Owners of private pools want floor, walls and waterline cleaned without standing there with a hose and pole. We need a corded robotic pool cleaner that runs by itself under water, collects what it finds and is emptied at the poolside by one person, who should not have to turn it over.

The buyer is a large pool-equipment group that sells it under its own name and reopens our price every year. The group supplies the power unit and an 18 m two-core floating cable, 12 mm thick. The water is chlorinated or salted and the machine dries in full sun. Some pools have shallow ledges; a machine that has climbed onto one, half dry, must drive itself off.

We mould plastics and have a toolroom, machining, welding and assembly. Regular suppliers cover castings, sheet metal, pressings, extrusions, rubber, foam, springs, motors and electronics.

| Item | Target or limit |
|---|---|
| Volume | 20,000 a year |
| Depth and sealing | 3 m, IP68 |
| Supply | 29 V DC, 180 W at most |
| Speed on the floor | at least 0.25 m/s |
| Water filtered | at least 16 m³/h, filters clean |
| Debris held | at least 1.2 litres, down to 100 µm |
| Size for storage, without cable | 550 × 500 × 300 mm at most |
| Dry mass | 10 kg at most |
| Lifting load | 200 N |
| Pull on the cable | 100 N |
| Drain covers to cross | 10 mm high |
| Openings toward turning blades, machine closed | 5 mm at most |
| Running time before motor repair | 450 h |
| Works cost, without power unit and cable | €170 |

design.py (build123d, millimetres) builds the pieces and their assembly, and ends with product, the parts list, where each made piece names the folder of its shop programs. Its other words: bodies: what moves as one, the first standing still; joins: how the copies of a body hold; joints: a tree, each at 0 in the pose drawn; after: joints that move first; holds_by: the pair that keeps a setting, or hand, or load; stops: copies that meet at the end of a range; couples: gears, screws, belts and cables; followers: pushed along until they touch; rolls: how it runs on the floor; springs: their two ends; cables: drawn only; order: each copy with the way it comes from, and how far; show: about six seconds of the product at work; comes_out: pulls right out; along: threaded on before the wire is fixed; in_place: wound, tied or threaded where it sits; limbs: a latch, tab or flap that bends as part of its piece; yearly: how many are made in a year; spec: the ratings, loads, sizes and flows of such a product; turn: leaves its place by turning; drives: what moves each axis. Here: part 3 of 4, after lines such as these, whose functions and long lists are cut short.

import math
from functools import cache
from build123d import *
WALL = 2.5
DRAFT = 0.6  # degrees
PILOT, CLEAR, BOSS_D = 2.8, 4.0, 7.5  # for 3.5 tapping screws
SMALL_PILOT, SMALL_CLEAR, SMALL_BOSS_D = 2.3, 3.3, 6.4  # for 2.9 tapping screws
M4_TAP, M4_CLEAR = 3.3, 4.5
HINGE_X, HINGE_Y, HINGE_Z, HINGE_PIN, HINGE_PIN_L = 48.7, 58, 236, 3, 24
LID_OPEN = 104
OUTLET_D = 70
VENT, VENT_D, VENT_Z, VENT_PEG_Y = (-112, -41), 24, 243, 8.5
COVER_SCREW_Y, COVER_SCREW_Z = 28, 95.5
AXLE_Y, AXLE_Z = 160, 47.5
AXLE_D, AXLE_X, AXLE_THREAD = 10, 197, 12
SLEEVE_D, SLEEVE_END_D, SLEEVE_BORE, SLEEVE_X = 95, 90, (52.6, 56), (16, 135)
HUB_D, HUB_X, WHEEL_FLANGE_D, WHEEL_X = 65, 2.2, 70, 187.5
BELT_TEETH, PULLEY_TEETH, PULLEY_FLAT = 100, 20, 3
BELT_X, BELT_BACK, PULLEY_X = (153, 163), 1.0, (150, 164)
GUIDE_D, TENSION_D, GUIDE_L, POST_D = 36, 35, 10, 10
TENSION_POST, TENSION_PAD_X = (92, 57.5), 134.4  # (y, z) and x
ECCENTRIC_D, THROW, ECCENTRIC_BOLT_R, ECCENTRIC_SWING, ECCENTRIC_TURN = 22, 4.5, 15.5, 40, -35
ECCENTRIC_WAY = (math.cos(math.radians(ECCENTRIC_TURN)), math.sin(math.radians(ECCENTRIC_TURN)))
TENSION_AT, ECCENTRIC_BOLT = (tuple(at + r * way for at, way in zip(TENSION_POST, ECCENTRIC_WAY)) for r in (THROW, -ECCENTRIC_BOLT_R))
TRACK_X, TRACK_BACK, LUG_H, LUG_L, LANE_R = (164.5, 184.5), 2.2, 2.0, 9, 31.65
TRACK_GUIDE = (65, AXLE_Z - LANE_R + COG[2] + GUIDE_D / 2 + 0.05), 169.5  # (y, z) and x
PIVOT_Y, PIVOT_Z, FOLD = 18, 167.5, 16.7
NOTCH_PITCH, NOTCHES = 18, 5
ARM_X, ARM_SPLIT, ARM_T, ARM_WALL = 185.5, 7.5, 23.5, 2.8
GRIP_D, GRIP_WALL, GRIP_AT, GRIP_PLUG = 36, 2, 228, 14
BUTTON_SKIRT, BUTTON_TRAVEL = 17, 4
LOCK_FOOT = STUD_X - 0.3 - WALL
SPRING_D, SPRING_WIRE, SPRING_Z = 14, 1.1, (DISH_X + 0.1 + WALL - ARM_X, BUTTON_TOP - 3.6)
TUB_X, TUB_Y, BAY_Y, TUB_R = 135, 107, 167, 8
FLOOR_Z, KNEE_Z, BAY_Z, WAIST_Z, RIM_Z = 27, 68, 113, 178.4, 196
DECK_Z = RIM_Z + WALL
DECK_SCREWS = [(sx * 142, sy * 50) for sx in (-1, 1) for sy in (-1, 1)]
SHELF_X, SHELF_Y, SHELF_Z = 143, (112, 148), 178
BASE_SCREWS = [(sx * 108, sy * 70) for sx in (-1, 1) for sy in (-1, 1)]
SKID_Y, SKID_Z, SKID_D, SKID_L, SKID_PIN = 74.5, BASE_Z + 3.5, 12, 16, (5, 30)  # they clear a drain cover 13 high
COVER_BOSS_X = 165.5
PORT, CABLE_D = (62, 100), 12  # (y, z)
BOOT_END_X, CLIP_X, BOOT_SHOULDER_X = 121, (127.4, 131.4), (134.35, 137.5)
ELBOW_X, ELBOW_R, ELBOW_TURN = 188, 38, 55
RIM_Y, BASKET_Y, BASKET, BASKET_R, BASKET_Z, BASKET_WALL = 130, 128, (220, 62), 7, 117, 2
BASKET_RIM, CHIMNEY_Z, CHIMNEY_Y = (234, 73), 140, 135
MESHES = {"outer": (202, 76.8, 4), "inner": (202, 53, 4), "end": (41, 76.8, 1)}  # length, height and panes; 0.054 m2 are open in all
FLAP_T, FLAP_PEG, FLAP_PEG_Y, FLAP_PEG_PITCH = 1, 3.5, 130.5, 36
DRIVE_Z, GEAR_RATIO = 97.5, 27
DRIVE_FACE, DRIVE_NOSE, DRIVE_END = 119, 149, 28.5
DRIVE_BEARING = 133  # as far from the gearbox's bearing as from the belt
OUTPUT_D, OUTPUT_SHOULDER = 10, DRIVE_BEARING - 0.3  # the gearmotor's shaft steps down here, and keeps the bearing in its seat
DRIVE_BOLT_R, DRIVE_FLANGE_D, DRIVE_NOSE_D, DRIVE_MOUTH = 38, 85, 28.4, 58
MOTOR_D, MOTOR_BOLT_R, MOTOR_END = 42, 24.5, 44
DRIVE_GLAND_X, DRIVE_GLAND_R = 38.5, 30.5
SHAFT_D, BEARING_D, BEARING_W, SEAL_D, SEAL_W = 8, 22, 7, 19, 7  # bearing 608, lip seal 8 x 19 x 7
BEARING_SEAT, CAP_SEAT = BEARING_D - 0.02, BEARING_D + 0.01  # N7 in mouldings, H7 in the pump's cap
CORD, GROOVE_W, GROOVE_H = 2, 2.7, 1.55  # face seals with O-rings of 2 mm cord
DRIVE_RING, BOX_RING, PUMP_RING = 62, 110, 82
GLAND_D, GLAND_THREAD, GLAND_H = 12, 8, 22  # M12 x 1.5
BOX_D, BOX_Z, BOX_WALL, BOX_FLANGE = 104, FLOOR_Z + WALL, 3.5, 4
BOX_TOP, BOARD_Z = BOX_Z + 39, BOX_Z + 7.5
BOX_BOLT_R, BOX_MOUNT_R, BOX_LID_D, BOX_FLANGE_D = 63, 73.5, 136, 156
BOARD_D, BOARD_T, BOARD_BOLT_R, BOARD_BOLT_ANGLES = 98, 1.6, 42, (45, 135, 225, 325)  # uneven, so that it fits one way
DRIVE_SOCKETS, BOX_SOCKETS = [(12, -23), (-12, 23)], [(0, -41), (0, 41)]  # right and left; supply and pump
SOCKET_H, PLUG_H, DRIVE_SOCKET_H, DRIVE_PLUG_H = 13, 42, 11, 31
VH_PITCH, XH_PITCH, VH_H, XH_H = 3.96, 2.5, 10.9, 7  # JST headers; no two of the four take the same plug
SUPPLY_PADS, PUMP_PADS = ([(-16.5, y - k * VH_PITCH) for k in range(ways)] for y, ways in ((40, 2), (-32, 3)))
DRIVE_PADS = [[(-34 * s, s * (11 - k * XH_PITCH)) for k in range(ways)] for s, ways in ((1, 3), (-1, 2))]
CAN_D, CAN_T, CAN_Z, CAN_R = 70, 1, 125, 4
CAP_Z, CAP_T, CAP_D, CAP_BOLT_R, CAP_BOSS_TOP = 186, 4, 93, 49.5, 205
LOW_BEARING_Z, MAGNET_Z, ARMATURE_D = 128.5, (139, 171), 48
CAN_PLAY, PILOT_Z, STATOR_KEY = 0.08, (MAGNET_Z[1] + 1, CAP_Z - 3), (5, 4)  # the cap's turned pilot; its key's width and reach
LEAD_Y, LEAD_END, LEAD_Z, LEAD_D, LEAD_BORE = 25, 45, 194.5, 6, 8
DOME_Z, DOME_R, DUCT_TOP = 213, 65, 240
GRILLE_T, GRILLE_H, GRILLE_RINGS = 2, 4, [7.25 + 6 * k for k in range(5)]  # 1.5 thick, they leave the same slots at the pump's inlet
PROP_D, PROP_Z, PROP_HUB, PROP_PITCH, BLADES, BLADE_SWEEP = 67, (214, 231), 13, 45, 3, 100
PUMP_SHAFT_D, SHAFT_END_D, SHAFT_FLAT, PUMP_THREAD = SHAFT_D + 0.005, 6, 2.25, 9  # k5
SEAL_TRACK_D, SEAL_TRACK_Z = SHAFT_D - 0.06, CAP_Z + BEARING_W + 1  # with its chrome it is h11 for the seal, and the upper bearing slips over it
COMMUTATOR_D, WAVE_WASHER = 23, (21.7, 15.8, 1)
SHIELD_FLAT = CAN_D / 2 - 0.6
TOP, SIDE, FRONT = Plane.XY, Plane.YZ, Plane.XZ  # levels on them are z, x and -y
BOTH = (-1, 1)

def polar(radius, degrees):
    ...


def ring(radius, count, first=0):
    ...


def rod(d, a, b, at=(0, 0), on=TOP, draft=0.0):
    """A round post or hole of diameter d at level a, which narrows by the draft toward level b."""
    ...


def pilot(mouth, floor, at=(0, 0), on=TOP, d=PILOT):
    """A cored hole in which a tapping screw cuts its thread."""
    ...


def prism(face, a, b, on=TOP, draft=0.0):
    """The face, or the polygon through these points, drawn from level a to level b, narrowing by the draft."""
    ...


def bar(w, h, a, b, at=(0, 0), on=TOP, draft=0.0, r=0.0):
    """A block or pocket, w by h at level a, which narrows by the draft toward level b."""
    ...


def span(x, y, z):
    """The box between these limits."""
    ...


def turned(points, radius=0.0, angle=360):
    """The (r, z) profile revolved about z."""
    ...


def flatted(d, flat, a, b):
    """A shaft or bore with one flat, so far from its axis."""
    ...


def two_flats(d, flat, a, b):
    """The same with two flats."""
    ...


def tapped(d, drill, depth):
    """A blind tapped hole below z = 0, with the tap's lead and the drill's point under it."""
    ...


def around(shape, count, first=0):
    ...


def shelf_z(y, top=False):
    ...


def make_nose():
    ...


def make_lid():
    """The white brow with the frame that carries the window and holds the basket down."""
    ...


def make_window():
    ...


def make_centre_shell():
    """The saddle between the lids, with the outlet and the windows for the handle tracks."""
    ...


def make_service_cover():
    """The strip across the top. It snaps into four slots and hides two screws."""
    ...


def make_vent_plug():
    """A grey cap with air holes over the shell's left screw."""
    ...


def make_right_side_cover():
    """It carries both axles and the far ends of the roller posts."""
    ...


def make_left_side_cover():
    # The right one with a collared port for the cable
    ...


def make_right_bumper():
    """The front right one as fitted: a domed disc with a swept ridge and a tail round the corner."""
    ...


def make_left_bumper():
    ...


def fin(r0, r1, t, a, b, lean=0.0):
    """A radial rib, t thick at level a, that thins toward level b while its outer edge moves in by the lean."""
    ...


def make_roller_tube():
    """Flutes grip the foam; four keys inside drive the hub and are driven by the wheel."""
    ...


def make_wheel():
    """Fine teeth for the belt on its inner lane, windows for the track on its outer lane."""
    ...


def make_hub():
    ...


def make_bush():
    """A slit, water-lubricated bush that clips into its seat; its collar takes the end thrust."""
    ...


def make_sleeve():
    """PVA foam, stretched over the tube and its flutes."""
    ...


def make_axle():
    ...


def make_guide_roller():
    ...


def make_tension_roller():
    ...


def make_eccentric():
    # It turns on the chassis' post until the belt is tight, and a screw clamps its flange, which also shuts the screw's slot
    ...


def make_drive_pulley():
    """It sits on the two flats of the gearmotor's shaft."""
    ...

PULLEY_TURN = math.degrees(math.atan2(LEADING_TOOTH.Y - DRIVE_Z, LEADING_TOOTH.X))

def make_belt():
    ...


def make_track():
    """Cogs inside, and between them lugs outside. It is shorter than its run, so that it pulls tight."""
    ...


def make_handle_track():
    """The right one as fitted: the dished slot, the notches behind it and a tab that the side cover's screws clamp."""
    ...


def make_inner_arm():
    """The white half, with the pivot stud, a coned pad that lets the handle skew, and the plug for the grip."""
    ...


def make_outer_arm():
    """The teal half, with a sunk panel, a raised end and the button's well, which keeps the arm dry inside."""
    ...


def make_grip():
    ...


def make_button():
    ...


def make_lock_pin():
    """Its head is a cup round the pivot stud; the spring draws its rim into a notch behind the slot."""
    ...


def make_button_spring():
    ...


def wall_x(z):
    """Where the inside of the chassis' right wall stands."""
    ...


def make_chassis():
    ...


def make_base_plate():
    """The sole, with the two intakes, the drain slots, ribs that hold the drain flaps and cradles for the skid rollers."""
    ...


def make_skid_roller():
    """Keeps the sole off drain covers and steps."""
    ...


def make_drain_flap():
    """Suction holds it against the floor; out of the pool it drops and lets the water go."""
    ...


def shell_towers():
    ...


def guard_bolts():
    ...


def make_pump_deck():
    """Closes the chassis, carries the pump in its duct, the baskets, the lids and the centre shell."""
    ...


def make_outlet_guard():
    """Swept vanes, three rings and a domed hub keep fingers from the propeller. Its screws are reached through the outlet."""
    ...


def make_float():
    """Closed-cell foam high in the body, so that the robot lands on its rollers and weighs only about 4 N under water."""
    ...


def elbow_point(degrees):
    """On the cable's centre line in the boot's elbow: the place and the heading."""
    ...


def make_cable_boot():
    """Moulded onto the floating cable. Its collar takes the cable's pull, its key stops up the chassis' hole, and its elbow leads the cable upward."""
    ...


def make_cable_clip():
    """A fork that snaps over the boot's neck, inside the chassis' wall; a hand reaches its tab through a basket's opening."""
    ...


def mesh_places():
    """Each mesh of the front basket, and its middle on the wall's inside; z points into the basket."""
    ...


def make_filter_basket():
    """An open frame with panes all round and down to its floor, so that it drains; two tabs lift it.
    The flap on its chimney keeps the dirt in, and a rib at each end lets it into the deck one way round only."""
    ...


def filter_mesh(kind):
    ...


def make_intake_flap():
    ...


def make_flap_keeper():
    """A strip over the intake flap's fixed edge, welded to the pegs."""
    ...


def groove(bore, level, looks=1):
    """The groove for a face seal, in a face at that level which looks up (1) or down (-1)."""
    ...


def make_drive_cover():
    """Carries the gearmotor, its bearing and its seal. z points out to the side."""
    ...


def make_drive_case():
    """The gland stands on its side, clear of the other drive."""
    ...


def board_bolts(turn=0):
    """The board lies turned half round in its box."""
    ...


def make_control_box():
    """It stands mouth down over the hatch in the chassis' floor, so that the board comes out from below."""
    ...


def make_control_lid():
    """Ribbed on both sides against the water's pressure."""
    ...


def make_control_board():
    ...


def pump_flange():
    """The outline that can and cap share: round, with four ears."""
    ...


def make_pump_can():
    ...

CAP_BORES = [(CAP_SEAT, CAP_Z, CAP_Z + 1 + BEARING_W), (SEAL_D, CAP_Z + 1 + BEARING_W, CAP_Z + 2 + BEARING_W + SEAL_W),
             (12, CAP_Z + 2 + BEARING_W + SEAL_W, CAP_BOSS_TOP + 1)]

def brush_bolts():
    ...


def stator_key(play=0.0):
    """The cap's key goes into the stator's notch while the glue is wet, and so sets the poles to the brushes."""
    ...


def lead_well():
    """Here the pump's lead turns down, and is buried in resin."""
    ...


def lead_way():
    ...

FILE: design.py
def cap_moulding():
    """The cap as it leaves the mould, before its pilot and its seats are cut."""
    top, r, tip, posts = CAP_Z + CAP_T, CAN_D / 2, PILOT_Z[0], ring(CAP_BOLT_R, 4, 45)
    (bearing, _, step), (seal, _, roof), _ = CAP_BORES
    with BuildPart() as cap:
        add(prism(pump_flange(), CAP_Z, top, draft=2))
        add(turned([(0, top - 1), (bearing / 2 + 3.4, top - 1), (bearing / 2 + 3.2, step + 1), (seal / 2 + 3.1, step + 3), (seal / 2 + 2.9, roof + 1),
                    (seal / 2 + 1, CAP_BOSS_TOP), (0, CAP_BOSS_TOP)]))
        add([rod(BOSS_D + 1.3, top - 1, DOME_Z - GRILLE_T, at, draft=1) for at in posts] + around(fin(12, CAP_BOLT_R - 3, 2.6, top - 1, top + 6), 4, 45))
        add([rod(SMALL_BOSS_D + 0.8, top - 1, top + 7.5, at, draft=1) for at in brush_bolts()])
        add([rod(17, top - 1, LEAD_Z + 7, (0, -LEAD_Y), draft=3), bar(13.5, 22, top - 1, LEAD_Z + 6.5, (0, 11 - LEAD_END), draft=3, r=2)])
        add([turned([(r - 3.1, CAP_Z + 1), (r - 2.9, tip), (r - 0.7, tip), (r + 0.15, tip + 1.2), (r + 0.3, CAP_Z + 1)]), stator_key()])
        add([lead_well(), lead_way(), groove(PUMP_RING, CAP_Z, -1), rod(*CAP_BORES[2])], mode=Mode.SUBTRACT)
        add([shape for d, low, high in CAP_BORES[:2] for shape in (rod(d - 0.5, low, high, draft=0.8), rod(d + 1, low, low + 0.75, draft=45))],
            mode=Mode.SUBTRACT)
        add([pilot(mouth, mouth + depth, at, d=PILOT + 0.1) for at in posts for mouth, depth in ((CAP_Z, 13), (DOME_Z - GRILLE_T, GRILLE_T - 11.5))]
            + [pilot(CAP_Z, CAP_Z + 8.5, at, d=SMALL_PILOT + 0.1) for at in brush_bolts()], mode=Mode.SUBTRACT)
    return cap.part


def make_pump_cap():
    """Of plastic, so that nothing corrodes against the can. Its pilot and its seats are cut in one set-up, and centre the rotor in the magnets.
    The upper bearing slides in it against a wave washer. It holds the lip seal and the potted lead, and hangs by four posts."""
    with BuildPart() as cap:
        add(cap_moulding())
        add([rod(*bore) for bore in CAP_BORES[:2]], mode=Mode.SUBTRACT)
        add(rod(CAN_D + 4, *PILOT_Z).cut(rod(CAN_D - 2 * CAN_PLAY, *PILOT_Z)), mode=Mode.SUBTRACT)
    return cap.part


def make_inlet_grille():
    """Rings and spokes under the propeller bar the way from the sole and the filter bays. Its ears lie between the pump's posts and the deck."""
    low, top = DOME_Z - GRILLE_H, DOME_Z
    with BuildPart() as grille:
        add(prism(pump_flange(), top, top - GRILLE_T, draft=2))
        add(rod(OUTLET_D + 3, top - GRILLE_T, top, draft=1), mode=Mode.SUBTRACT)
        add([turned([(at - 0.71, low), (at + 0.71, low), (at + 0.75, top), (at - 0.75, top)]) for at in GRILLE_RINGS]
            + around(fin(GRILLE_RINGS[0], OUTLET_D / 2 + 3, 2, top, low, 1), 6))
        add([rod(CLEAR, top - GRILLE_T, top, at) for at in ring(CAP_BOLT_R, 4, 45)], mode=Mode.SUBTRACT)
    return grille.part


def make_end_shield():
    """Holds the lower bearing in the bottom of the can; a flat keeps the gate's scar off the can."""
    r, seat, low, top = CAN_D / 2 - CAN_PLAY, BEARING_SEAT / 2, CAN_Z + CAN_T, LOW_BEARING_Z + BEARING_W
    with BuildPart() as shield:
        add(turned([(8, low), (r - CAN_R - 0.2, low), (r - 0.1, low + CAN_R + 0.2), (r, MAGNET_Z[0] - 2.9), (r, MAGNET_Z[0]), (r - 2.3, MAGNET_Z[0]),
                    (r - 2.5, low + 5), (r - 5.2, LOW_BEARING_Z), (seat + 2.7, LOW_BEARING_Z),
                    (seat + 2.5, top), (seat + 0.5, top), (seat, top - 0.5), (seat, LOW_BEARING_Z), (8, LOW_BEARING_Z)]))
        add(around(fin(seat + 1.5, r - 4.6, 1.8, low + 1, top - 2, -30), 6))
        add(bar(4, 20, low, MAGNET_Z[0], (SHIELD_FLAT + 1.85, 0), draft=DRAFT), mode=Mode.SUBTRACT)
    return shield.part


def make_pump_shaft():
    low, top = LOW_BEARING_Z, PROP_Z[1] - 0.3
    with BuildPart() as shaft:
        with BuildSketch(FRONT):
            r, track, end = PUMP_SHAFT_D / 2, SEAL_TRACK_D / 2, SHAFT_END_D / 2
            Polygon((0, low), (r - 0.5, low), (r, low + 0.5), (r, SEAL_TRACK_Z), (track, SEAL_TRACK_Z), (track, PROP_Z[0] - 0.9),
                    (r - 0.35, PROP_Z[0]), (end, PROP_Z[0]), (end, top - 0.3), (end - 0.3, top), (0, top), align=None)
        revolve(axis=Axis.Z)
        add([span((SHAFT_FLAT, 5), (-5, 5), (PROP_Z[0] + 5, top)), Pos(0, 0, top) * tapped(3, 2.5, PUMP_THREAD)], mode=Mode.SUBTRACT)
    return shaft.part


def blade_section(degrees, near, far, low, high):
    """A radial section of a blade, between two heights from its helix."""
    z = sum(PROP_Z) / 2 - PROP_PITCH * degrees / 360
    return Wire.make_polygon([(*polar(r, degrees), z + h) for r, h in ((near, low), (far, low), (far, high), (near, high))])


def under_blades():
    """What the mould's core forms: the room under each blade."""
    ramp = Solid.make_loft([blade_section(57 * k / 4, PROP_HUB / 2 - 1.5, PROP_D / 2 + 4, -20, 0) for k in range(-4, 5)])
    return around(ramp, BLADES)


def make_propeller():
    """Three left-handed blades; turning anticlockwise from above they lift the water and keep their screw tight."""
    low, high = PROP_Z
    reach = (0.72, 0.93, 0.99, 0.995, 0.995, 0.995, 0.99, 0.93, 0.72)
    blade = Solid.make_loft([blade_section(BLADE_SWEEP * (k / (len(reach) - 1) - 0.5), PROP_HUB / 2 - 1.2, part * PROP_D / 2, -1.2, 1.2)
                             for k, part in enumerate(reach)])
    key = rod(SHAFT_END_D + 0.34, high, low + 5.5, draft=DRAFT).cut(bar(6, 10, low + 5.5, high, (SHAFT_FLAT + 3.05, 0), draft=DRAFT))
    with BuildPart() as propeller:
        add(rod(PROP_HUB - 0.4, low, high, draft=DRAFT))
        add([rod(PROP_HUB + 0.1, high, low, draft=DRAFT) & room for room in under_blades()] + around(blade, BLADES))
        add([rod(SHAFT_END_D + 0.1, low, low + 5.5), key], mode=Mode.SUBTRACT)
    return propeller.part


# ---------------------------------------------------------------- Bought parts


def screw(d, length, head_d, head_h, point):
    """A pan head screw with a cross recess; it bears at z = 0."""
    with BuildPart() as shape:
        with BuildSketch(FRONT):
            with BuildLine():
                Polyline((0, head_h), (0, -length), (point[0] / 2, -length), (d / 2, point[1] - length), (d / 2, 0), (head_d / 2, 0),
                         (head_d / 2, head_h / 2))
                Bezier((head_d / 2, head_h / 2), (head_d / 2 - 0.4, head_h), (0, head_h))
            make_face()
        revolve(axis=Axis.Z)
        add([span((-u, u), (-v, v), (head_h * 0.4, head_h + 1)) for u, v in ((d / 2, d / 9), (d / 9, d / 2))], mode=Mode.SUBTRACT)
    return shape.part


@cache
def tapping(d, length):
    return screw(d, length, *{2.9: (5.5, 2.4), 3.5: (6.6, 2.9)}[d], (0.2 * d, 0.8 * d))


@cache
def pan_head(d, length):
    return screw(d, length, *{3: (5.6, 2.4), 4: (8, 3.1)}[d], (0.77 * d, 0.12 * d))


def collar(outer, bore, height, at=0.0):
    with BuildPart() as shape:
        with BuildSketch(Plane.XY.offset(at)):
            Circle(outer / 2)
            Circle(bore / 2, mode=Mode.SUBTRACT)
        extrude(amount=height)
    return shape.part


def dowel(d, length):
    with BuildPart() as pin:
        Cylinder(d / 2, length, align=(Align.CENTER, Align.CENTER, Align.MIN))
        chamfer(pin.edges().filter_by(GeomType.CIRCLE), d / 10)
    return pin.part


def o_ring(bore):
    with BuildPart() as shape:
        Torus((bore + CORD) / 2, CORD / 2)
    return shape.part


def make_lip_seal():
    r = SEAL_D / 2
    with BuildPart() as seal:
        add(turned([(SHAFT_D / 2, 0), (r, 0), (r, SEAL_W), (r - 1.5, SEAL_W), (r - 1.5, 2), (SHAFT_D / 2 + 2, 2), (SHAFT_D / 2 + 2, 6),
                    (SHAFT_D / 2 + 0.6, 6), (SHAFT_D / 2 - 0.2, 4.8), (SHAFT_D / 2 + 0.6, 2)]))
    return seal.part


def make_gland():
    with BuildPart() as gland:
        add(turned([(3, -GLAND_THREAD), (6, -GLAND_THREAD), (6, 5.5), (8.35, 5.5), (8.35, 16), (7.95, 17), (6, GLAND_H), (3, GLAND_H)]))
        with BuildSketch():
            RegularPolygon(7.5, 6, major_radius=False)
            Circle(3, mode=Mode.SUBTRACT)
        extrude(amount=3.5)
    return gland.part


def make_socket():
    """A sealed two-pole panel socket, keyed by a flat, with a thread for the plug's ring."""
    with BuildPart() as socket:
        add([rod(GLAND_D, 0, -GLAND_THREAD), rod(15, 0, SOCKET_H), *(bar(2.8, 0.8, -GLAND_THREAD, -GLAND_THREAD - 2, (0, s * 2.5)) for s in BOTH)])
        with BuildSketch():
            RegularPolygon(8.5, 6, major_radius=False)
        extrude(amount=3.5)
        add(flatted(11, 4.5, 5, SOCKET_H), mode=Mode.SUBTRACT)
    return socket.part


def make_plug():
    with BuildPart() as plug:
        add(turned([(7.5, 5), (9.5, 5), (9.5, 19), (8.5, 20), (8.5, 32), (7.5, PLUG_H), (0, PLUG_H), (0, SOCKET_H), (7.5, SOCKET_H)]))
        add(flatted(10.8, 4.4, 5.5, SOCKET_H + 1))
    return plug.part


def make_drive_socket():
    """The same for an M8 plug."""
    with BuildPart() as socket:
        add([rod(GLAND_D, 0, -GLAND_THREAD), rod(8, 0, DRIVE_SOCKET_H),
             *(bar(2.8, 0.8, -GLAND_THREAD, -GLAND_THREAD - 2, (0, s * 2.5)) for s in BOTH)])
        with BuildSketch():
            RegularPolygon(7.5, 6, major_radius=False)
        extrude(amount=3.5)
        add(flatted(5.6, 2.2, 5, DRIVE_SOCKET_H), mode=Mode.SUBTRACT)
    return socket.part


def make_drive_plug():
    with BuildPart() as plug:
        add(turned([(4, 5), (5.5, 5), (5.5, 15), (4.8, 16), (4.8, 24), (3.5, DRIVE_PLUG_H), (0, DRIVE_PLUG_H), (0, DRIVE_SOCKET_H),
                    (4, DRIVE_SOCKET_H)]))
        add(flatted(5.4, 2.1, 5.5, DRIVE_SOCKET_H + 1))
    return plug.part


def make_gearmotor():
    """Motor and planetary gearbox, ordered with this round flange and a long, stepped shaft; z points out to the side."""
    face, r = DRIVE_FACE, MOTOR_D / 2
    with BuildPart() as motor:
        add(turned([(0, MOTOR_END), (r - 2, MOTOR_END), (r - 0.5, MOTOR_END + 1.5), (r - 0.5, face - 32), (r, face - 32), (r, face - 2),
                    (DRIVE_MOUTH / 2 - 0.5, face - 2), (DRIVE_MOUTH / 2 - 0.5, face),
                    (BEARING_D / 2 + 0.95, face), (BEARING_D / 2 + 0.95, face + 2), (OUTPUT_D / 2 + 0.05, face + 2), (OUTPUT_D / 2 + 0.05, face - 12),
                    (0, face - 12)]))
        add([bar(3, 0.6, MOTOR_END, MOTOR_END - 4, (-6, s * 13)) for s in BOTH])
        add([rod(SMALL_CLEAR, face - 3, face, at) for at in ring(MOTOR_BOLT_R, 3, 90)], mode=Mode.SUBTRACT)
    return motor.part


def make_gearmotor_output():
    end = PULLEY_X[1] - 0.3
    with BuildPart() as shaft:
        add([rod(OUTPUT_D, DRIVE_FACE - 11.9, OUTPUT_SHOULDER), rod(SHAFT_D, OUTPUT_SHOULDER, PULLEY_X[0]),
             two_flats(SHAFT_D, PULLEY_FLAT, PULLEY_X[0], end)])
        add(turned([(SHAFT_D / 2 - 0.5, end), (SHAFT_D / 2, end - 0.5), (SHAFT_D / 2, end)]), mode=Mode.SUBTRACT)
        add(Pos(0, 0, end) * tapped(4, M4_TAP, 11), mode=Mode.SUBTRACT)
    return shaft.part


def make_stator():
    """Two magnets in their steel ring, with a notch between the poles."""
    with BuildPart() as stator:
        add(collar(CAN_D, ARMATURE_D + 1, MAGNET_Z[1] - MAGNET_Z[0], MAGNET_Z[0]))
        add([stator_key(0.1), Pos(2, 0) * stator_key(0.1)], mode=Mode.SUBTRACT)
    return stator.part


def make_armature():
    """Laminations, end windings and commutator, with a hub that reaches from bearing to bearing."""
    (low, high), r, bore = MAGNET_Z, ARMATURE_D / 2, (SHAFT_D - 0.03) / 2
    with BuildPart() as armature:
        add(turned([(bore, LOW_BEARING_Z + BEARING_W), (5.5, LOW_BEARING_Z + BEARING_W), (5.5, low - 2), (r - 6, low - 2), (r - 3, low + 2),
                    (r, low + 2), (r, high - 2), (r - 3, high - 2), (r - 6, high + 2),
                    (COMMUTATOR_D / 2, high + 2), (COMMUTATOR_D / 2, CAP_Z - 2.5), (5.5, CAP_Z - 2.5), (5.5, CAP_Z), (bore, CAP_Z)]))
    return armature.part


def make_brush_card():
    """A plate with two sprung carbon brushes, their chokes and capacitors, and a thermal cut-out."""
    with BuildPart() as card:
        add(collar(60, 26, 2, CAP_Z - 2))
        add([Rot(0, 0, a) * span((13, 28), (-4.5, 4.5), (CAP_Z - 10.5, CAP_Z - 2)) for a in (55, 235)]
            + [Rot(0, 0, a) * span((COMMUTATOR_D / 2 + 0.02, 13), (-3, 3), (CAP_Z - 9.5, CAP_Z - 3.5)) for a in (55, 235)])
        add([rod(SMALL_CLEAR, CAP_Z - 2, CAP_Z, at) for at in brush_bolts()] + [rod(6, CAP_Z - 2, CAP_Z, (0, -LEAD_Y))], mode=Mode.SUBTRACT)
    return card.part


def make_grommet():
    bore, r = LEAD_D / 2, LEAD_BORE / 2 + 0.1
    with BuildPart() as grommet:
        add(turned([(bore, 1.5), (bore, -12), (r - 0.4, -12), (r, -11), (r, 0), (r + 0.35, 0), (r + 0.35, 1.5)]))
    return grommet.part


def make_potting():
    with BuildPart() as resin:
        add(lead_well())
    return resin.part


# ---------------------------------------------------------------- Places


def facing(point, way):
    """Puts a screw's head, or a piece's z, that way."""
    return Location(Plane(point, z_dir=way))


UP, DOWN, RIGHT, LEFT = (0, 0, 1), (0, 0, -1), (1, 0, 0), (-1, 0, 0)
TWICE = [Rot(0, 0, 0), Rot(0, 0, 180)]  # right then left, or front then rear
ROLLERS = [side * SIDE.location * Pos(y, AXLE_Z) for side, s in zip(TWICE, (1, -1)) for y in (-s * AXLE_Y, s * AXLE_Y)]  # right front, right rear, left front, left rear
DRIVES = [side * SIDE.location * Pos(0, DRIVE_Z) for side in TWICE]
OUTPUTS = [drive * Rot(0, 0, turn) for drive, turn in zip(DRIVES, (PULLEY_TURN, 180 - PULLEY_TURN))]
GUIDES = [(sx * (TRACK_GUIDE[1] + GUIDE_L / 2), sy * TRACK_GUIDE[0][0], TRACK_GUIDE[0][1]) for sx in (1, -1) for sy in BOTH]
TENSIONERS = [(s * (BELT_X[0] + GUIDE_L / 2), *TENSION_AT) for s in (1, -1)]
ECCENTRICS = [Location(Plane((0, *TENSION_POST), (0, *ECCENTRIC_WAY), out)) for out in (RIGHT, LEFT)]
ECCENTRIC_SEAT = wall_x(ECCENTRIC_BOLT[1] - 2)
ARM_WAY = (0, *polar(1, -FOLD))
ARMS = [Location(Plane((s * ARM_X, PIVOT_Y, PIVOT_Z), ARM_WAY, (s, 0, 0))) for s in (1, -1)]
GRIP_CENTRE = Vector(0, PIVOT_Y, PIVOT_Z) + Vector(ARM_WAY) * GRIP_AT
HINGES = [(x, y, HINGE_Z) for y in (-HINGE_Y, HINGE_Y) for x in (-HINGE_X, HINGE_X)]
RING_SEAT = GROOVE_H / 2

if __name__ == "__main__":
    nose, lid, window, right_bumper, left_bumper = make_nose(), make_lid(), make_window(), make_right_bumper(), make_left_bumper()
    tube, wheel, hub, bush, sleeve, axle = make_roller_tube(), make_wheel(), make_hub(), make_bush(), make_sleeve(), make_axle()
    guide, tension, eccentric, skid = make_guide_roller(), make_tension_roller(), make_eccentric(), make_skid_roller()
    pulley, belt, track = make_drive_pulley(), make_belt(), make_track()
    handle_track, inner_arm, outer_arm = make_handle_track(), make_inner_arm(), make_outer_arm()
    button, lock_pin, spring = make_button(), make_lock_pin(), make_button_spring()
    basket, meshes = make_filter_basket(), {kind: filter_mesh(kind) for kind in MESHES}
    (_, outer_mesh), (_, inner_mesh), *end_meshes = mesh_places()
    intake_flap, keeper, drain_flap, buoy = make_intake_flap(), make_flap_keeper(), make_drain_flap(), make_float()
    drive_cover, drive_case, gearmotor, output = make_drive_cover(), make_drive_case(), make_gearmotor(), make_gearmotor_output()
    seal, gland, socket, plug, drive_ring = make_lip_seal(), make_gland(), make_socket(), make_plug(), o_ring(DRIVE_RING)
    drive_socket, drive_plug = make_drive_socket(), make_drive_plug()
    outer_race, inner_race = collar(BEARING_D, 12.6, BEARING_W), collar(12.5, SHAFT_D, BEARING_W)
    bearings = [drive * Pos(0, 0, DRIVE_BEARING) for drive in DRIVES] + [Pos(0, 0, LOW_BEARING_Z), Pos(0, 0, CAP_Z)]
    hinge_pin, skid_pin, large_washer, washer = dowel(HINGE_PIN, HINGE_PIN_L), dowel(*SKID_PIN), collar(12, 4.3, 1), collar(9, 4.3, 0.8)
    assembly = Compound(children=[
        make_chassis(),  # Chassis-1
        make_base_plate(),  # Base plate-1
        *[Pos(0, s * SKID_Y, SKID_Z) * SIDE.location * skid for s in BOTH],  # Skid roller
        *[Pos(-SKID_PIN[1] / 2, s * SKID_Y, SKID_Z) * SIDE.location * skid_pin for s in BOTH],  # Skid pin
        *[side * Pos(0, 0, FLOOR_Z - FLAP_T) * drain_flap for side in TWICE],  # Drain flap
        *[facing((*at, FLOOR_Z - WALL), DOWN) * tapping(3.5, 13) for at in BASE_SCREWS],  # Base screw
        make_control_box(),  # Control box-1
        TWICE[1] * Pos(0, 0, BOARD_Z) * make_control_board(),  # Control board-1
        *[facing((*at, BOARD_Z), DOWN) * tapping(2.9, 9.5) for at in board_bolts(180)],  # Board screw
        Pos(0, 0, BOX_Z + RING_SEAT) * o_ring(BOX_RING),  # Control box O-ring-1
        make_control_lid(),  # Control box lid-1
        *[facing((*at, BOX_Z - BOX_WALL), DOWN) * tapping(3.5, 16) for at in ring(BOX_BOLT_R, 8, 22.5)],  # Control box screw
        *[facing((*at, FLOOR_Z), DOWN) * tapping(3.5, 13) for at in ring(BOX_MOUNT_R, 4, 45)],  # Box mounting screw
        *[Pos(*at, BOX_TOP) * socket for at in BOX_SOCKETS],  # Socket
        *[Pos(*at, BOX_TOP) * plug for at in BOX_SOCKETS],  # Plug
        *[Pos(*at, BOX_TOP) * drive_socket for at in DRIVE_SOCKETS],  # Drive socket
        *[Pos(*at, BOX_TOP) * drive_plug for at in DRIVE_SOCKETS],  # Drive plug

        *[drive * facing((-DRIVE_GLAND_R, 0, DRIVE_GLAND_X), LEFT) * gland for drive in DRIVES],  # Gland
        *[drive * drive_cover for drive in DRIVES],  # Drive cover
        *[drive * drive_case for drive in DRIVES],  # Drive case
        *[drive * gearmotor for drive in DRIVES],  # Gearmotor
        *[place * output for place in OUTPUTS],  # Gearmotor output
        *[drive * Pos(0, 0, DRIVE_FACE - RING_SEAT) * drive_ring for drive in DRIVES],  # Drive O-ring
        *[drive * facing((*at, DRIVE_FACE - 2), DOWN) * tapping(2.9, 9.5) for drive in DRIVES for at in ring(MOTOR_BOLT_R, 3, 90)],  # Gearmotor screw
        *[drive * facing((*at, DRIVE_FACE - 4), DOWN) * tapping(3.5, 13) for drive in DRIVES for at in ring(DRIVE_BOLT_R, 4)],  # Drive case screw
        *[drive * Pos(*at, TUB_X + 0.2) * tapping(3.5, 13) for drive in DRIVES for at in ring(DRIVE_BOLT_R, 4, 45)],  # Drive screw
        *[place * outer_race for place in bearings],  # Bearing outer ring
        *[place * inner_race for place in bearings],  # Bearing inner ring
        *[place * seal for place in [drive * Pos(0, 0, DRIVE_NOSE - SEAL_W) for drive in DRIVES] + [Pos(0, 0, CAP_Z + 2 + BEARING_W)]],  # Shaft seal
        *[place * pulley for place in OUTPUTS],  # Drive pulley
        *[place * Pos(0, 0, PULLEY_X[1]) * large_washer for place in OUTPUTS],  # Pulley washer
        *[place * Pos(0, 0, PULLEY_X[1] + 1) * pan_head(4, 10) for place in OUTPUTS],  # Pulley screw, thread lock
        make_pump_can(),  # Pump can-1
        make_end_shield(),  # Pump end shield-1
        make_stator(),  # Pump stator-1
        make_armature(),  # Pump rotor-1
        make_pump_shaft(),  # Pump shaft-1
        make_pump_cap(),  # Pump cap-1
        collar(*WAVE_WASHER, CAP_Z + BEARING_W),  # Wave washer-1
        make_brush_card(),  # Brush card-1
        facing((0, 0.2 - LEAD_END, LEAD_Z), (0, -1, 0)) * make_grommet(),  # Grommet-1
        make_potting(),  # Potting-1
        *[facing((*at, CAP_Z - 2), DOWN) * tapping(2.9, 9.5) for at in brush_bolts()],  # Brush card screw
        Pos(0, 0, CAP_Z + RING_SEAT) * o_ring(PUMP_RING),  # Pump O-ring-1
        *[facing((*at, CAP_Z - CAN_T), DOWN) * tapping(3.5, 13) for at in ring(CAP_BOLT_R, 4, 45)],  # Pump can screw
        make_inlet_grille(),  # Inlet grille-1
        make_propeller(),  # Propeller-1
        Pos(0, 0, PROP_Z[1]) * collar(9, 3.2, 0.8),  # Propeller washer-1
        Pos(0, 0, PROP_Z[1] + 0.8) * pan_head(3, 8),  # Propeller screw, thread lock-1
        make_pump_deck(),  # Pump deck-1
        *[Pos(*at, DOME_Z + WALL) * tapping(3.5, 13) for at in ring(CAP_BOLT_R, 4, 45)],  # Pump screw
        *[Pos(*at, DECK_Z) * tapping(3.5, 13) for at in DECK_SCREWS],  # Deck screw
        make_outlet_guard(),  # Outlet guard-1
        *[Pos(*at, DUCT_TOP + WALL) * tapping(2.9, 9.5) for at in guard_bolts()],  # Guard screw
        TWICE[1] * make_cable_boot(),  # Cable boot-1
        TWICE[1] * make_cable_clip(),  # Cable clip-1
        *[side * buoy for side in TWICE],  # Float
        *[side * nose for side in TWICE],  # Nose
        *[side * Pos(s * SHELF_X, -y, shelf_z(y, top=True)) * tapping(3.5, 13) for side in TWICE for s in BOTH for y in SHELF_Y],  # Nose screw
        *[side * basket for side in TWICE],  # Filter basket
        *[side * outer_mesh.location * meshes["outer"] for side in TWICE],  # Outer mesh
        *[side * inner_mesh.location * meshes["inner"] for side in TWICE],  # Inner mesh
        *[side * place.location * meshes["end"] for side in TWICE for _, place in end_meshes],  # End mesh
        *[side * Pos(0, 0, CHIMNEY_Z) * intake_flap for side in TWICE],  # Intake flap
        *[side * Pos(0, 0, CHIMNEY_Z + FLAP_T) * keeper for side in TWICE],  # Flap keeper
        *[side * lid for side in TWICE],  # Lid
        *[side * window for side in TWICE],  # Window
        *[Pos(x - HINGE_PIN_L / 2, y, z) * SIDE.location * hinge_pin for x, y, z in HINGES],  # Hinge pin
        make_centre_shell(),  # Centre shell-1
        *[Pos(*at, top + WALL) * tapping(3.5, 13) for at, top in shell_towers()],  # Shell screw
        make_service_cover(),  # Service cover-1
        Pos(*VENT, VENT_Z) * make_vent_plug(),  # Vent plug-1
        *[side * handle_track for side in TWICE],  # Handle track
        *[arm * inner_arm for arm in ARMS],  # Inner arm
        *[arm * outer_arm for arm in ARMS],  # Outer arm
        Pos(GRIP_CENTRE) * SIDE.location * make_grip(),  # Grip-1
        *[arm * button for arm in ARMS],  # Button
        *[arm * lock_pin for arm in ARMS],  # Lock pin
        *[arm * Pos(0, 0, SPRING_Z[0]) * spring for arm in ARMS],  # Button spring
        *[arm * facing((0, 0, LOCK_FOOT - ARM_X), DOWN) * tapping(3.5, 38) for arm in ARMS],  # Button screw
        *[Pos(0, s * AXLE_Y, AXLE_Z) * SIDE.location * axle for s in BOTH],  # Axle
        *[roller * tube for roller in ROLLERS],  # Roller tube
        *[roller * sleeve for roller in ROLLERS],  # Foam sleeve
        *[roller * wheel for roller in ROLLERS],  # Wheel
        *[roller * hub for roller in ROLLERS],  # Hub
        *[roller * place * bush for roller in ROLLERS for place in (Pos(0, 0, WHEEL_X), facing((0, 0, HUB_X), DOWN))],  # Bush
        *[Pos(at) * SIDE.location * guide for at in GUIDES],  # Guide roller
        *[Pos(at) * SIDE.location * tension for at in TENSIONERS],  # Tension roller
        *[place * eccentric for place in ECCENTRICS],  # Eccentric
        *[place * facing((-ECCENTRIC_BOLT_R, 0, ECCENTRIC_SEAT), DOWN) * washer for place in ECCENTRICS],  # Eccentric washer
        *[place * facing((-ECCENTRIC_BOLT_R, 0, ECCENTRIC_SEAT - 0.8), DOWN) * tapping(3.5, 16) for place in ECCENTRICS],  # Eccentric screw
        *[Pos(x, 0, 0) * SIDE.location * belt for x in (BELT_X[0], -BELT_X[1])],  # Belt
        *[Pos(x, 0, 0) * SIDE.location * track for x in (TRACK_X[0], -TRACK_X[1])],  # Track
        make_right_side_cover(),  # Right side cover-1
        TWICE[1] * make_left_side_cover(),  # Left side cover-1
        *[side * facing((COVER_BOSS_X + 2 * WALL, s * COVER_SCREW_Y, COVER_SCREW_Z), RIGHT) * tapping(3.5, 16) for side in TWICE for s in BOTH],  # Side cover screw
        *[side * facing((AXLE_X + 3, s * AXLE_Y, AXLE_Z), RIGHT) * large_washer for side in TWICE for s in BOTH],  # Axle washer
        *[side * facing((AXLE_X + 4, s * AXLE_Y, AXLE_Z), RIGHT) * pan_head(4, 12) for side in TWICE for s in BOTH],  # Axle screw, nylon patch
        *[side * right_bumper for side in TWICE],  # Right-hand bumper
        *[side * left_bumper for side in TWICE],  # Left-hand bumper
    ])


# ---------------------------------------------------------------- The product


def copies(name, *numbers):
    """Copies by their numbers; a single number counts from one up to it."""
    return [f"{name}-{k}" for k in (numbers if len(numbers) > 1 else range(1, numbers[0] + 1))]


def put(names, way=UP, travel=40, **more):
    return {"put": [names] if isinstance(names, str) else names, "from": way, "travel": travel, **more}


def first(name):
    return {"put": [name]}


def made(name, material, finish, **more):
    return name, {"folder": name.lower().replace(" ", "_").replace("-", "_"), "material": material, "finish": finish, **more}


def stainless(name, size, **more):
    return name, {"bought": size, "material": "stainless steel 316", "finish": "stainless steel", **more}


def thread(male, d, pitch, a, b):
    return {"male": male, "d": d, "pitch": pitch, "from": [0, 0, a], "to": [0, 0, b]}


WHITE, TEAL, GREY, DARK, BLACK = "#f4f2f4 plastic", "#0b7c8c plastic", "#5f646c plastic", "#2a2c30 plastic", "black plastic"
IVORY, POM = "#e4e2dc plastic", "acetal (POM)"
GEARMOTOR = "geared DC motor 42 mm, brushed, 24 V 20 W 3000 rpm, 27:1, with suppression capacitors"
PUMP_MOTOR = "frameless brushed motor set 70 mm, 29 V 100 W 2800 rpm, with suppression chokes and capacitors"
SIDES, ENDS = (("right", 1, RIGHT, LEFT), ("left", 2, LEFT, RIGHT)), (("front", 1, -1), ("rear", 2, 1))
ROLLER_NAMES = [f"{side} {end} roller" for side, *_ in SIDES for end, *_ in ENDS]
GUIDE_NAMES = [f"{side} {end} guide roller" for side, *_ in SIDES for end, *_ in ENDS]
TENSION_NAMES = [f"{side} tension roller" for side, *_ in SIDES]
SIDE_COVERS = {1: "Right side cover-1", 2: "Left side cover-1"}
UPRIGHT = 90 + FOLD
HANDLE_SWING = 175.5
LATCH_ROOT, LATCH_BEND = 226, 2.6
INTAKES_OPEN = {f"{end} intake flap": 60 for end, *_ in ENDS}
LATCHES = [(f"{end} lid {hand} latch", k, s) for end, k, _ in ENDS for hand, s in (("near", 1), ("far", -1))]


def roller_steps(k):
    out, back = (RIGHT, LEFT) if k < 3 else (LEFT, RIGHT)
    return [first(f"Roller tube-{k}"), put(f"Foam sleeve-{k}", back, 140), put(f"Wheel-{k}", out, 15), put(f"Hub-{k}", back, 15),
            put(f"Bush-{2 * k - 1}", out, 15), put(f"Bush-{2 * k}", back, 15)]


def drive_steps(k, out, back):
    return [first(f"Drive cover-{k}"), put([f"Bearing outer ring-{k}", f"Bearing inner ring-{k}"], back, 25),
            put([f"Gearmotor-{k}", f"Gearmotor output-{k}"], back, 50),
            put(copies("Gearmotor screw", *range(3 * k - 2, 3 * k + 1)), back, 15), put(f"Drive O-ring-{k}", back, 90),
            put(f"Drive case-{k}", back, 90),
            put(copies("Drive case screw", *range(4 * k - 3, 4 * k + 1)), back, 20), put(f"Gland-{k}", (0, back[0], 0), 15),
            put(f"Shaft seal-{k}", out, 25)]


def meshes_of(k):
    return [f"Outer mesh-{k}", f"Inner mesh-{k}", *copies("End mesh", 2 * k - 1, 2 * k)]


def limb(name, copy, place, x, y, z, root, axis, bend):
    """What lies within x, y and z of a piece bends about its root."""
    at = (place * Pos(root)).position
    return {"name": name, "of": copy, "box": [list(corner) for corner in zip(x, y, z)], "at": at,
            "axis": (place * Pos(root) * Pos(axis)).position - at, "range": [0, bend]}


def cable(d, finish, *points):
    return {"d": d, "finish": finish, "through": [["frame", at, way] for at, way in points]}


def cores(d, *routes):
    return [cable(d, finish, *route) for finish, route in zip(("red plastic", "blue plastic"), routes)]


def loose(start, between, end):
    """A slack run from one (point, way) to another, through the points between."""
    points = [Vector(point) for point in (start[0], *between, end[0])]
    ways = [((b - a).normalized() + (c - b).normalized()).normalized() for a, b, c in zip(points, points[1:], points[2:])]
    return [start, *zip(points[1:], ways), end]


def socket_cores(d, socket, way, loop, pads, header_h):
    """From a socket's tabs to a header on the board, by a loop that lets the board come out of its box to be unplugged."""
    def core(s, pad):
        tab, pin = (socket[0] + 1.4 * way, socket[1] + 2.5 * s, BOX_TOP - GLAND_THREAD - 1.5), Vector(*pad, BOARD_Z + BOARD_T + header_h)
        toward = (Vector(pad) - Vector(loop[-1][:2])).normalized()
        bend = (pin + (Vector(UP) - toward) * 3.2 * d, toward)
        return [*loose((tab, (way, 0, 0)), [(x, y, BOX_TOP - below + s * d / 2) for x, y, below in loop], bend), (pin, DOWN)]
    ends = sorted(((-x, -y) for x, y in (pads[0], pads[-1])), key=lambda pad: pad[1])
    return cores(d, *map(core, BOTH, ends))


def drive_lead(s, socket):
    """From its plug by a slack loop through the case's gland, and on as two cores to the motor's tabs."""
    at = lambda x, y, z: (s * x, s * y, z)
    inward, end = at(0, 1, 0), GLAND_THREAD - 1 - DRIVE_GLAND_R
    lead = loose(((*socket, BOX_TOP + DRIVE_PLUG_H), UP), [at(15, -32, 118), at(23, -53, 132.5), at(35, -72, 116)],
                 (at(DRIVE_GLAND_X, -DRIVE_GLAND_R - GLAND_H, DRIVE_Z), inward))
    tails = [[(at(DRIVE_GLAND_X, end, DRIVE_Z + k * 0.9), inward), (at(MOTOR_END - 2, -7.5, DRIVE_Z + k * 13), at(0, 1, k))] for k in BOTH]
    return [cable(5, "black rubber", *lead, (at(DRIVE_GLAND_X, end, DRIVE_Z), inward)), *cores(1.6, *tails)]


def in_boot(point, way):
    return (-point.X, -point.Y, point.Z), (-way.X, -way.Y, way.Z)


PLUG_TOP, REAR = BOX_TOP + PLUG_H, (0, 1, 0)
# The floating cable is 18 m long, with its plug and boot moulded on; only its end at the robot is drawn
FLOATING_CABLE = cable(
    CABLE_D, "#20222e rubber", ((*BOX_SOCKETS[0], PLUG_TOP), UP), ((-11.2, -45.2, 139.5), (-0.66, -0.25, 0.71)), ((-39, -54, 151.5), (-0.97, -0.25, 0)),
    ((-79, -61, 126), (-0.37, -0.04, -0.93)), ((-BOOT_END_X + 2, -PORT[0], PORT[1]), LEFT), in_boot(*elbow_point(0)), in_boot(*elbow_point(ELBOW_TURN)),
    ((-243, -42, 166), (-0.25, 0.7, 0.67)), ((-254, 25, 178), (-0.08, 0.9, -0.42)), ((-258, 125, 90), (0, 0.72, -0.69)),
    ((-245, 225, 20), (0.33, 0.9, -0.29)), ((-165, 295, CABLE_D / 2), (0.96, 0.28, 0)),
    ((40, 305, CABLE_D / 2), RIGHT), ((172, 302, CABLE_D / 2), (1, -0.06, 0)), ((293, 275, CABLE_D / 2), (0.92, -0.38, 0)),
    ((345, 250, CABLE_D / 2), (0.88, -0.47, 0)))
# The pump's lead is long enough to be plugged in while the deck is held beside the chassis
PUMP_LEAD = cable(
    LEAD_D, "black rubber",
    *loose(((*BOX_SOCKETS[1], PLUG_TOP), UP), [(14, 50, 139), (55, 58, 152), (95, 30, 152), (98, -25, 148), (62, -64, 140), (18, -71, 145)],
           ((0, -70, 172), UP)), ((0, -LEAD_END - 2.5, LEAD_Z), REAR), ((0, -LEAD_Y - 5, LEAD_Z), REAR))
# The headers' plugs are crimped onto these cores and are not drawn
POWER_LOOP = [(-16, 37, 11.5), (-23, 24, 13.5), (-15, 13, 14), (-2, 17, 13.5)]  # x, y and depth under the box's top
DRIVE_LOOP = [(24, -16, 8.5), (22, -4, 8.5), (21, 8, 10), (29, 15, 12), (36, 7, 15.5)]
BOARD_CORES = [
    *(wire for s, at, pads in zip(BOTH, BOX_SOCKETS, (SUPPLY_PADS, PUMP_PADS))
      for wire in socket_cores(2.4, at, -1, [(x, s * y, z) for x, y, z in POWER_LOOP], pads, VH_H)),
    *(wire for s, at, pads in zip((1, -1), DRIVE_SOCKETS, DRIVE_PADS)
      for wire in socket_cores(1.6, at, s, [(s * x, s * y, z) for x, y, z in DRIVE_LOOP], pads, XH_H))]
BRUSH_CORES = cores(1.6, *([((s * 0.9, -LEAD_Y - 5, LEAD_Z), REAR), ((s * 0.9, -LEAD_Y, CAP_Z), DOWN), *tail] for s, tail in (
    (1, [((14, -22, CAP_Z - 7), (1, 0.6, 0)), ((27, 0, CAP_Z - 7), REAR), ((*polar(25, 45), CAP_Z - 7), (-0.7, 0.7, 0))]),
    (-1, [((*polar(25, 245), CAP_Z - 7), (-0.9, 0.4, 0))]))))

product = {
    "name": "Robotic pool cleaner",
    "yearly": 20000,
    # The sleeves are open PVA foam, the floats closed-cell polyethylene foam, and the windows clear with a teal tint
    # The axle screws lock by a nylon patch (DIN 267-28), since liquid thread lock cracks the side covers' ASA
    # The button springs are of 316 wire, because pool water would pit 304
    "pieces": dict([
        made("Chassis", "ABS", DARK), made("Base plate", "ABS", GREY), made("Skid roller", POM, IVORY),
        made("Drain flap", "rubber EPDM", "black rubber"), made("Pump deck", "ABS", IVORY), made("Outlet guard", "ASA", WHITE),
        made("Float", "foam", "#d8dde2 foam"),
        made("Cable boot", "TPU", BLACK), made("Cable clip", POM, IVORY), made("Nose", "ASA", WHITE), made("Centre shell", "ASA", WHITE),
        made("Service cover", "ASA", WHITE), made("Vent plug", "TPU", "#8a8688 plastic"), made("Lid", "ASA", WHITE),
        made("Window", "PC", "#0a76a6 plastic"),
        made("Filter basket", "PP", WHITE), made("Intake flap", "rubber EPDM", "black rubber"),
        made("Flap keeper", "PP", WHITE),
        made("Right side cover", "ASA", WHITE), made("Left side cover", "ASA", WHITE),
        made("Right-hand bumper", "TPU", GREY), made("Left-hand bumper", "TPU", GREY),
        made("Axle", "stainless steel 316", "stainless steel"), made("Roller tube", "ABS", IVORY), made("Foam sleeve", "foam", "#232226 foam"),
        made("Wheel", POM, IVORY), made("Hub", POM, IVORY), made("Bush", POM, IVORY), made("Guide roller", POM, IVORY),
        made("Tension roller", POM, IVORY), made("Eccentric", "ABS", DARK),
        made("Drive pulley", POM, IVORY), made("Track", "TPU", "#d9d7d2 plastic"),
        made("Handle track", "ASA", WHITE), made("Inner arm", "PC", WHITE), made("Outer arm", "PC", TEAL), made("Grip", "PC", TEAL),
        made("Button", POM, WHITE), made("Lock pin", POM, BLACK),
        made("Button spring", "stainless steel 316", "stainless steel"),
        made("Drive cover", "PP-GF30", BLACK), made("Drive case", "PP-GF30", BLACK), made("Control box", "PP-GF30", BLACK),
        made("Control box lid", "PP-GF30", BLACK), made("Control board", "FR4", "green"),
        made("Pump can", "stainless steel 316", "stainless steel"), made("Pump cap", "PBT-GF30", BLACK),
        made("Pump end shield", "PBT-GF30", BLACK),
        made("Pump shaft", "stainless steel 316", "stainless steel"), made("Propeller", "PP-GF30", DARK),
        made("Inlet grille", "PP-GF30", BLACK),
        ("Gearmotor", {"bought": GEARMOTOR, "material": "steel", "finish": "zinc steel", "grams": 500}),
        ("Gearmotor output", {"bought": GEARMOTOR, "material": "stainless steel 316", "finish": "stainless steel", "grams": 25,
                              "threads": [thread(False, 4, 0.7, PULLEY_X[1] - 0.3, PULLEY_X[1] - 11.3)]}),
        ("Pump stator", {"bought": PUMP_MOTOR, "material": "steel", "finish": "black paint", "grams": 400}),
        ("Pump rotor", {"bought": PUMP_MOTOR, "material": "copper", "finish": "copper", "grams": 420}),
        ("Brush card", {"bought": "brush card, two sprung carbon brushes 8 A, with chokes, capacitors and a thermal cut-out 110 C",
                        "material": "bakelite", "finish": "brown plastic", "grams": 25}),
        ("Grommet", {"bought": "cable grommet, sleeve type, 6 mm cable, 8 mm hole", "material": "rubber NBR", "finish": "black rubber",
                     "grams": 0.4}),
        ("Potting", {"bought": "epoxy potting resin", "material": "epoxy", "finish": BLACK, "grams": 2}),
        ("Belt", {"bought": "toothed belt 10 T5-500, polyurethane, 5 mm pitch", "material": "TPU", "finish": "#c9b98a plastic", "grams": 12}),
        *((f"{kind.title()} mesh", {"bought": f"woven polyester filter mesh, 60 micron, cut panel {length} x {height}", "material": "fabric",
                                    "finish": "#e8eaec fabric", "grams": 1}) for kind, (length, height, _) in MESHES.items()),
        ("Shaft seal", {"bought": "radial shaft seal 8 x 19 x 7, pressure type for 1 bar, two lips with grease between, stainless spring",
                        "material": "rubber NBR", "finish": "black rubber", "grams": 3}),
        ("Bearing outer ring", {"bought": "BEARING 608"}), ("Bearing inner ring", {"bought": "BEARING 608"}),
        *((f"{name} O-ring", {"bought": f"ORING {bore}x{CORD}", "material": "rubber NBR"})
          for name, bore in (("Drive", DRIVE_RING), ("Control box", BOX_RING), ("Pump", PUMP_RING))),
        ("Gland", {"bought": "GLAND M12", "material": "PA6", "finish": BLACK}),
        ("Socket", {"bought": "panel socket IP68, keyed, 2 poles 10 A, M12 x 1.5, with its seal", "material": "PA6", "finish": BLACK, "grams": 6,
                    "threads": [thread(True, GLAND_D, 1.5, 0, -GLAND_THREAD), thread(True, 15, 1, SOCKET_H, 5)]}),
        ("Plug", {"bought": "cable plug IP68, keyed, 2 poles 10 A, with locking ring", "material": "PA6", "finish": BLACK, "grams": 12,
                  "threads": [thread(False, 15, 1, 5, SOCKET_H)]}),
        ("Drive socket", {"bought": "panel socket M8, IP68, keyed, 2 poles 4 A, M12 x 1.5 body, with its seal", "material": "PA6", "finish": BLACK,
                          "grams": 4,
                          "threads": [thread(True, GLAND_D, 1.5, 0, -GLAND_THREAD), thread(True, 8, 1, DRIVE_SOCKET_H, 5)]}),
        ("Drive plug", {"bought": "cable plug M8, IP68, keyed, 2 poles 4 A, with locking ring", "material": "PA6", "finish": BLACK, "grams": 5,
                        "threads": [thread(False, 8, 1, 5, DRIVE_SOCKET_H)]}),
        *(stainless(f"{name} screw", "TAPPING 3.5x13")
          for name in ("Base", "Box mounting", "Drive case", "Drive", "Deck", "Pump can", "Pump", "Nose", "Shell")),
        *(stainless(f"{name} screw", "TAPPING 3.5x16") for name in ("Control box", "Side cover", "Eccentric")),
        *(stainless(f"{name} screw", "TAPPING 2.9x9.5") for name in ("Board", "Gearmotor", "Brush card", "Guard")),
        stainless("Button screw", "TAPPING 3.5x38"), stainless("Pulley screw, thread lock", "ISO7045 M4x10"),
        stainless("Axle screw, nylon patch", "ISO7045 M4x12"), stainless("Propeller screw, thread lock", "ISO7045 M3x8"),
        *(stainless(f"{name} washer", "large washer ISO 7093 M4", grams=0.8) for name in ("Pulley", "Axle")),
        stainless("Propeller washer", "large washer ISO 7093 M3", grams=0.4), stainless("Eccentric washer", "ISO7089 M4"),
        ("Wave washer", {"bought": "wave washer for bearing 608, 15.8 x 21.7, 1.6 free", "material": "spring steel", "finish": "blackened steel",
                         "grams": 0.3}),
        stainless("Hinge pin", f"grooved pin ISO 8745 {HINGE_PIN} x {HINGE_PIN_L}", grams=1.3),
        stainless("Skid pin", f"ISO2338 {SKID_PIN[0]}x{SKID_PIN[1]}"),
    ]),
    "bodies": {
        "frame": ["Chassis-1"],
        "pump rotor": ["Pump shaft-1", "Pump rotor-1", "Bearing inner ring-3", "Bearing inner ring-4", "Propeller-1", "Propeller washer-1",
                       "Propeller screw, thread lock-1"],
        **{f"{side} drive": [f"{name}-{k}" for name in ("Gearmotor output", "Bearing inner ring", "Drive pulley", "Pulley washer",
                                                        "Pulley screw, thread lock")] for side, k, *_ in SIDES},
        **{name: [f"{piece}-{k}" for piece in ("Roller tube", "Foam sleeve", "Wheel", "Hub")] + copies("Bush", 2 * k - 1, 2 * k)
           for k, name in enumerate(ROLLER_NAMES, 1)},
        **{name: [f"Guide roller-{k}"] for k, name in enumerate(GUIDE_NAMES, 1)},
        **{name: [f"Tension roller-{k}"] for k, name in enumerate(TENSION_NAMES, 1)},
        **{f"{end} skid roller": [f"Skid roller-{k}"] for end, k, _ in ENDS},
        **{f"{end} lid": [f"Lid-{k}", f"Window-{k}"] for end, k, _ in ENDS},
        **{f"{end} filter": [f"Filter basket-{k}", f"Intake flap-{k}", f"Flap keeper-{k}", *meshes_of(k)] for end, k, _ in ENDS},
        "handle": ["Grip-1", *copies("Inner arm", 2), *copies("Outer arm", 2), *copies("Button spring", 2)],
        **{f"{side} button": [f"Button-{k}", f"Lock pin-{k}", f"Button screw-{k}"] for side, k, *_ in SIDES},
    },
    # Welds are ultrasonic and drawn as they are afterwards, without energy directors
    # The mesh doesn't melt: the basket's ribs are melted through it with a hot tool
    # A gearmotor's shaft is a light push fit in its bearing
    "joins": [
        *([f"{a}-{k}", f"Roller tube-{k}", how] for k in range(1, 5) for a, how in (("Foam sleeve", "press"), ("Wheel", "snap"), ("Hub", "snap"))),
        *([f"Bush-{2 * k - n}", f"{host}-{k}", "snap"] for k in range(1, 5) for n, host in ((1, "Wheel"), (0, "Hub"))),
        *([f"{a}-{k}", f"{b}-{k}", how] for k in (1, 2) for a, b, how in (
            ("Window", "Lid", "weld"), ("Outer arm", "Inner arm", "weld"),
            ("Intake flap", "Filter basket", "press"), ("Flap keeper", "Filter basket", "weld"),
            ("Bearing outer ring", "Drive cover", "press"), ("Bearing inner ring", "Gearmotor output", "press"),
            ("Shaft seal", "Drive cover", "press"))),
        *([bumper, SIDE_COVERS[k], "snap"] for k in (1, 2) for bumper in (f"Right-hand bumper-{k}", f"Left-hand bumper-{3 - k}")),
        *([f"{a}-{k}", b, how] for k in (1, 2) for a, b, how in (("Inner arm", "Grip-1", "glue"), ("Handle track", "Centre shell-1", "weld"),
                                                                 ("Drain flap", "Chassis-1", "press"), ("Float", "Pump deck-1", "press"))),
        *([mesh, f"Filter basket-{k}", "weld"] for k in (1, 2) for mesh in meshes_of(k)),
        *([pin, "Pump deck-1", "press"] for pin in copies("Hinge pin", 4)),
        ["Service cover-1", "Centre shell-1", "snap"], ["Vent plug-1", "Centre shell-1", "snap"], ["Cable clip-1", "Cable boot-1", "snap"],
        ["Pump end shield-1", "Pump can-1", "glue"], ["Pump stator-1", "Pump can-1", "glue"], ["Bearing outer ring-3", "Pump end shield-1", "press"],
        ["Shaft seal-3", "Pump cap-1", "press"], ["Grommet-1", "Pump cap-1", "press"], ["Potting-1", "Pump cap-1", "glue"],
        *([name, "Pump shaft-1", "press"] for name in ("Pump rotor-1", "Bearing inner ring-3", "Bearing inner ring-4")),
    ],
    "joints": [
        {"name": "pump", "type": "hinge", "on": "frame", "moves": "pump rotor", "at": [0, 0, CAP_Z], "axis": UP},
        *({"name": f"{side} drive", "type": "hinge", "on": "frame", "moves": f"{side} drive", "at": [out[0] * DRIVE_FACE, 0, DRIVE_Z], "axis": RIGHT}
          for side, _, out, _ in SIDES),
        *({"name": name, "type": "hinge", "on": "frame", "moves": name, "at": (place * Pos(0, 0, sum(SLEEVE_X) / 2)).position, "axis": RIGHT}
          for name, place in zip(ROLLER_NAMES, ROLLERS)),
        *({"name": name, "type": "hinge", "on": "frame", "moves": name, "at": at, "axis": RIGHT}
          for name, at in zip(GUIDE_NAMES + TENSION_NAMES, GUIDES + TENSIONERS)),
        *({"name": f"{end} skid roller", "type": "hinge", "on": "frame", "moves": f"{end} skid roller", "at": [0, s * SKID_Y, SKID_Z], "axis": RIGHT}
          for end, _, s in ENDS),
        *({"name": f"{end} lid", "type": "hinge", "on": "frame", "moves": f"{end} lid", "at": [0, s * HINGE_Y, HINGE_Z], "axis": [s, 0, 0],
           "range": [0, LID_OPEN],
           "holds_by": [f"{end} lid near latch", "Pump deck-1"]} for end, k, s in ENDS),
        # A filter lies on the deck by its weight, and the shut lid keeps it there
        *({"name": f"{end} filter", "type": "slide", "on": "frame", "moves": f"{end} filter", "at": [0, s * BASKET_Y, DECK_Z], "axis": UP,
           "range": [0, 130], "comes_out": True, "holds_by": "hand",
           "after": {f"{end} lid": LID_OPEN}} for end, _, s in ENDS),
        # The handle swings freely and floats up; along its slots the two lock pins hold it.
        {"name": "handle", "type": "turn-slide", "on": "frame", "moves": "handle", "at": [0, PIVOT_Y, PIVOT_Z], "axis": [0, 1, 0], "about": RIGHT,
         "range": {"slide": [-(NOTCHES - 1) * NOTCH_PITCH / 2 - PIVOT_Y, (NOTCHES - 1) * NOTCH_PITCH / 2 - PIVOT_Y], "turn": [0, HANDLE_SWING]},
         "after": {"right button": BUTTON_TRAVEL, "left button": BUTTON_TRAVEL, "handle.turn": UPRIGHT}, "holds_by": "hand"},
        *({"name": f"{side} button", "type": "slide", "on": "handle", "moves": f"{side} button", "at": [out[0] * ARM_X, PIVOT_Y, PIVOT_Z],
           "axis": back, "range": [0, BUTTON_TRAVEL]} for side, _, out, back in SIDES),
    ],
    "stops": [
        *({"joint": f"{end} lid", "at": at, "between": [f"Lid-{k}", other]} for end, k, _ in ENDS
          for at, other in ((0, f"Filter basket-{k}"), (LID_OPEN, "Centre shell-1"))),
        *({"joint": f"{end} filter", "at": 0, "between": [f"Filter basket-{k}", "Pump deck-1"]} for end, k, _ in ENDS),
        {"joint": "handle.turn", "at": 0, "between": ["Inner arm-1", SIDE_COVERS[1]]},
        {"joint": "handle.turn", "at": HANDLE_SWING, "between": ["Grip-1", "Lid-1"]},
        *({"joint": f"{side} button", "at": at, "between": pieces} for side, k, *_ in SIDES
          for at, pieces in ((0, [f"Lock pin-{k}", f"Handle track-{k}"]), (BUTTON_TRAVEL, [f"Button-{k}", f"Outer arm-{k}"]))),
    ],
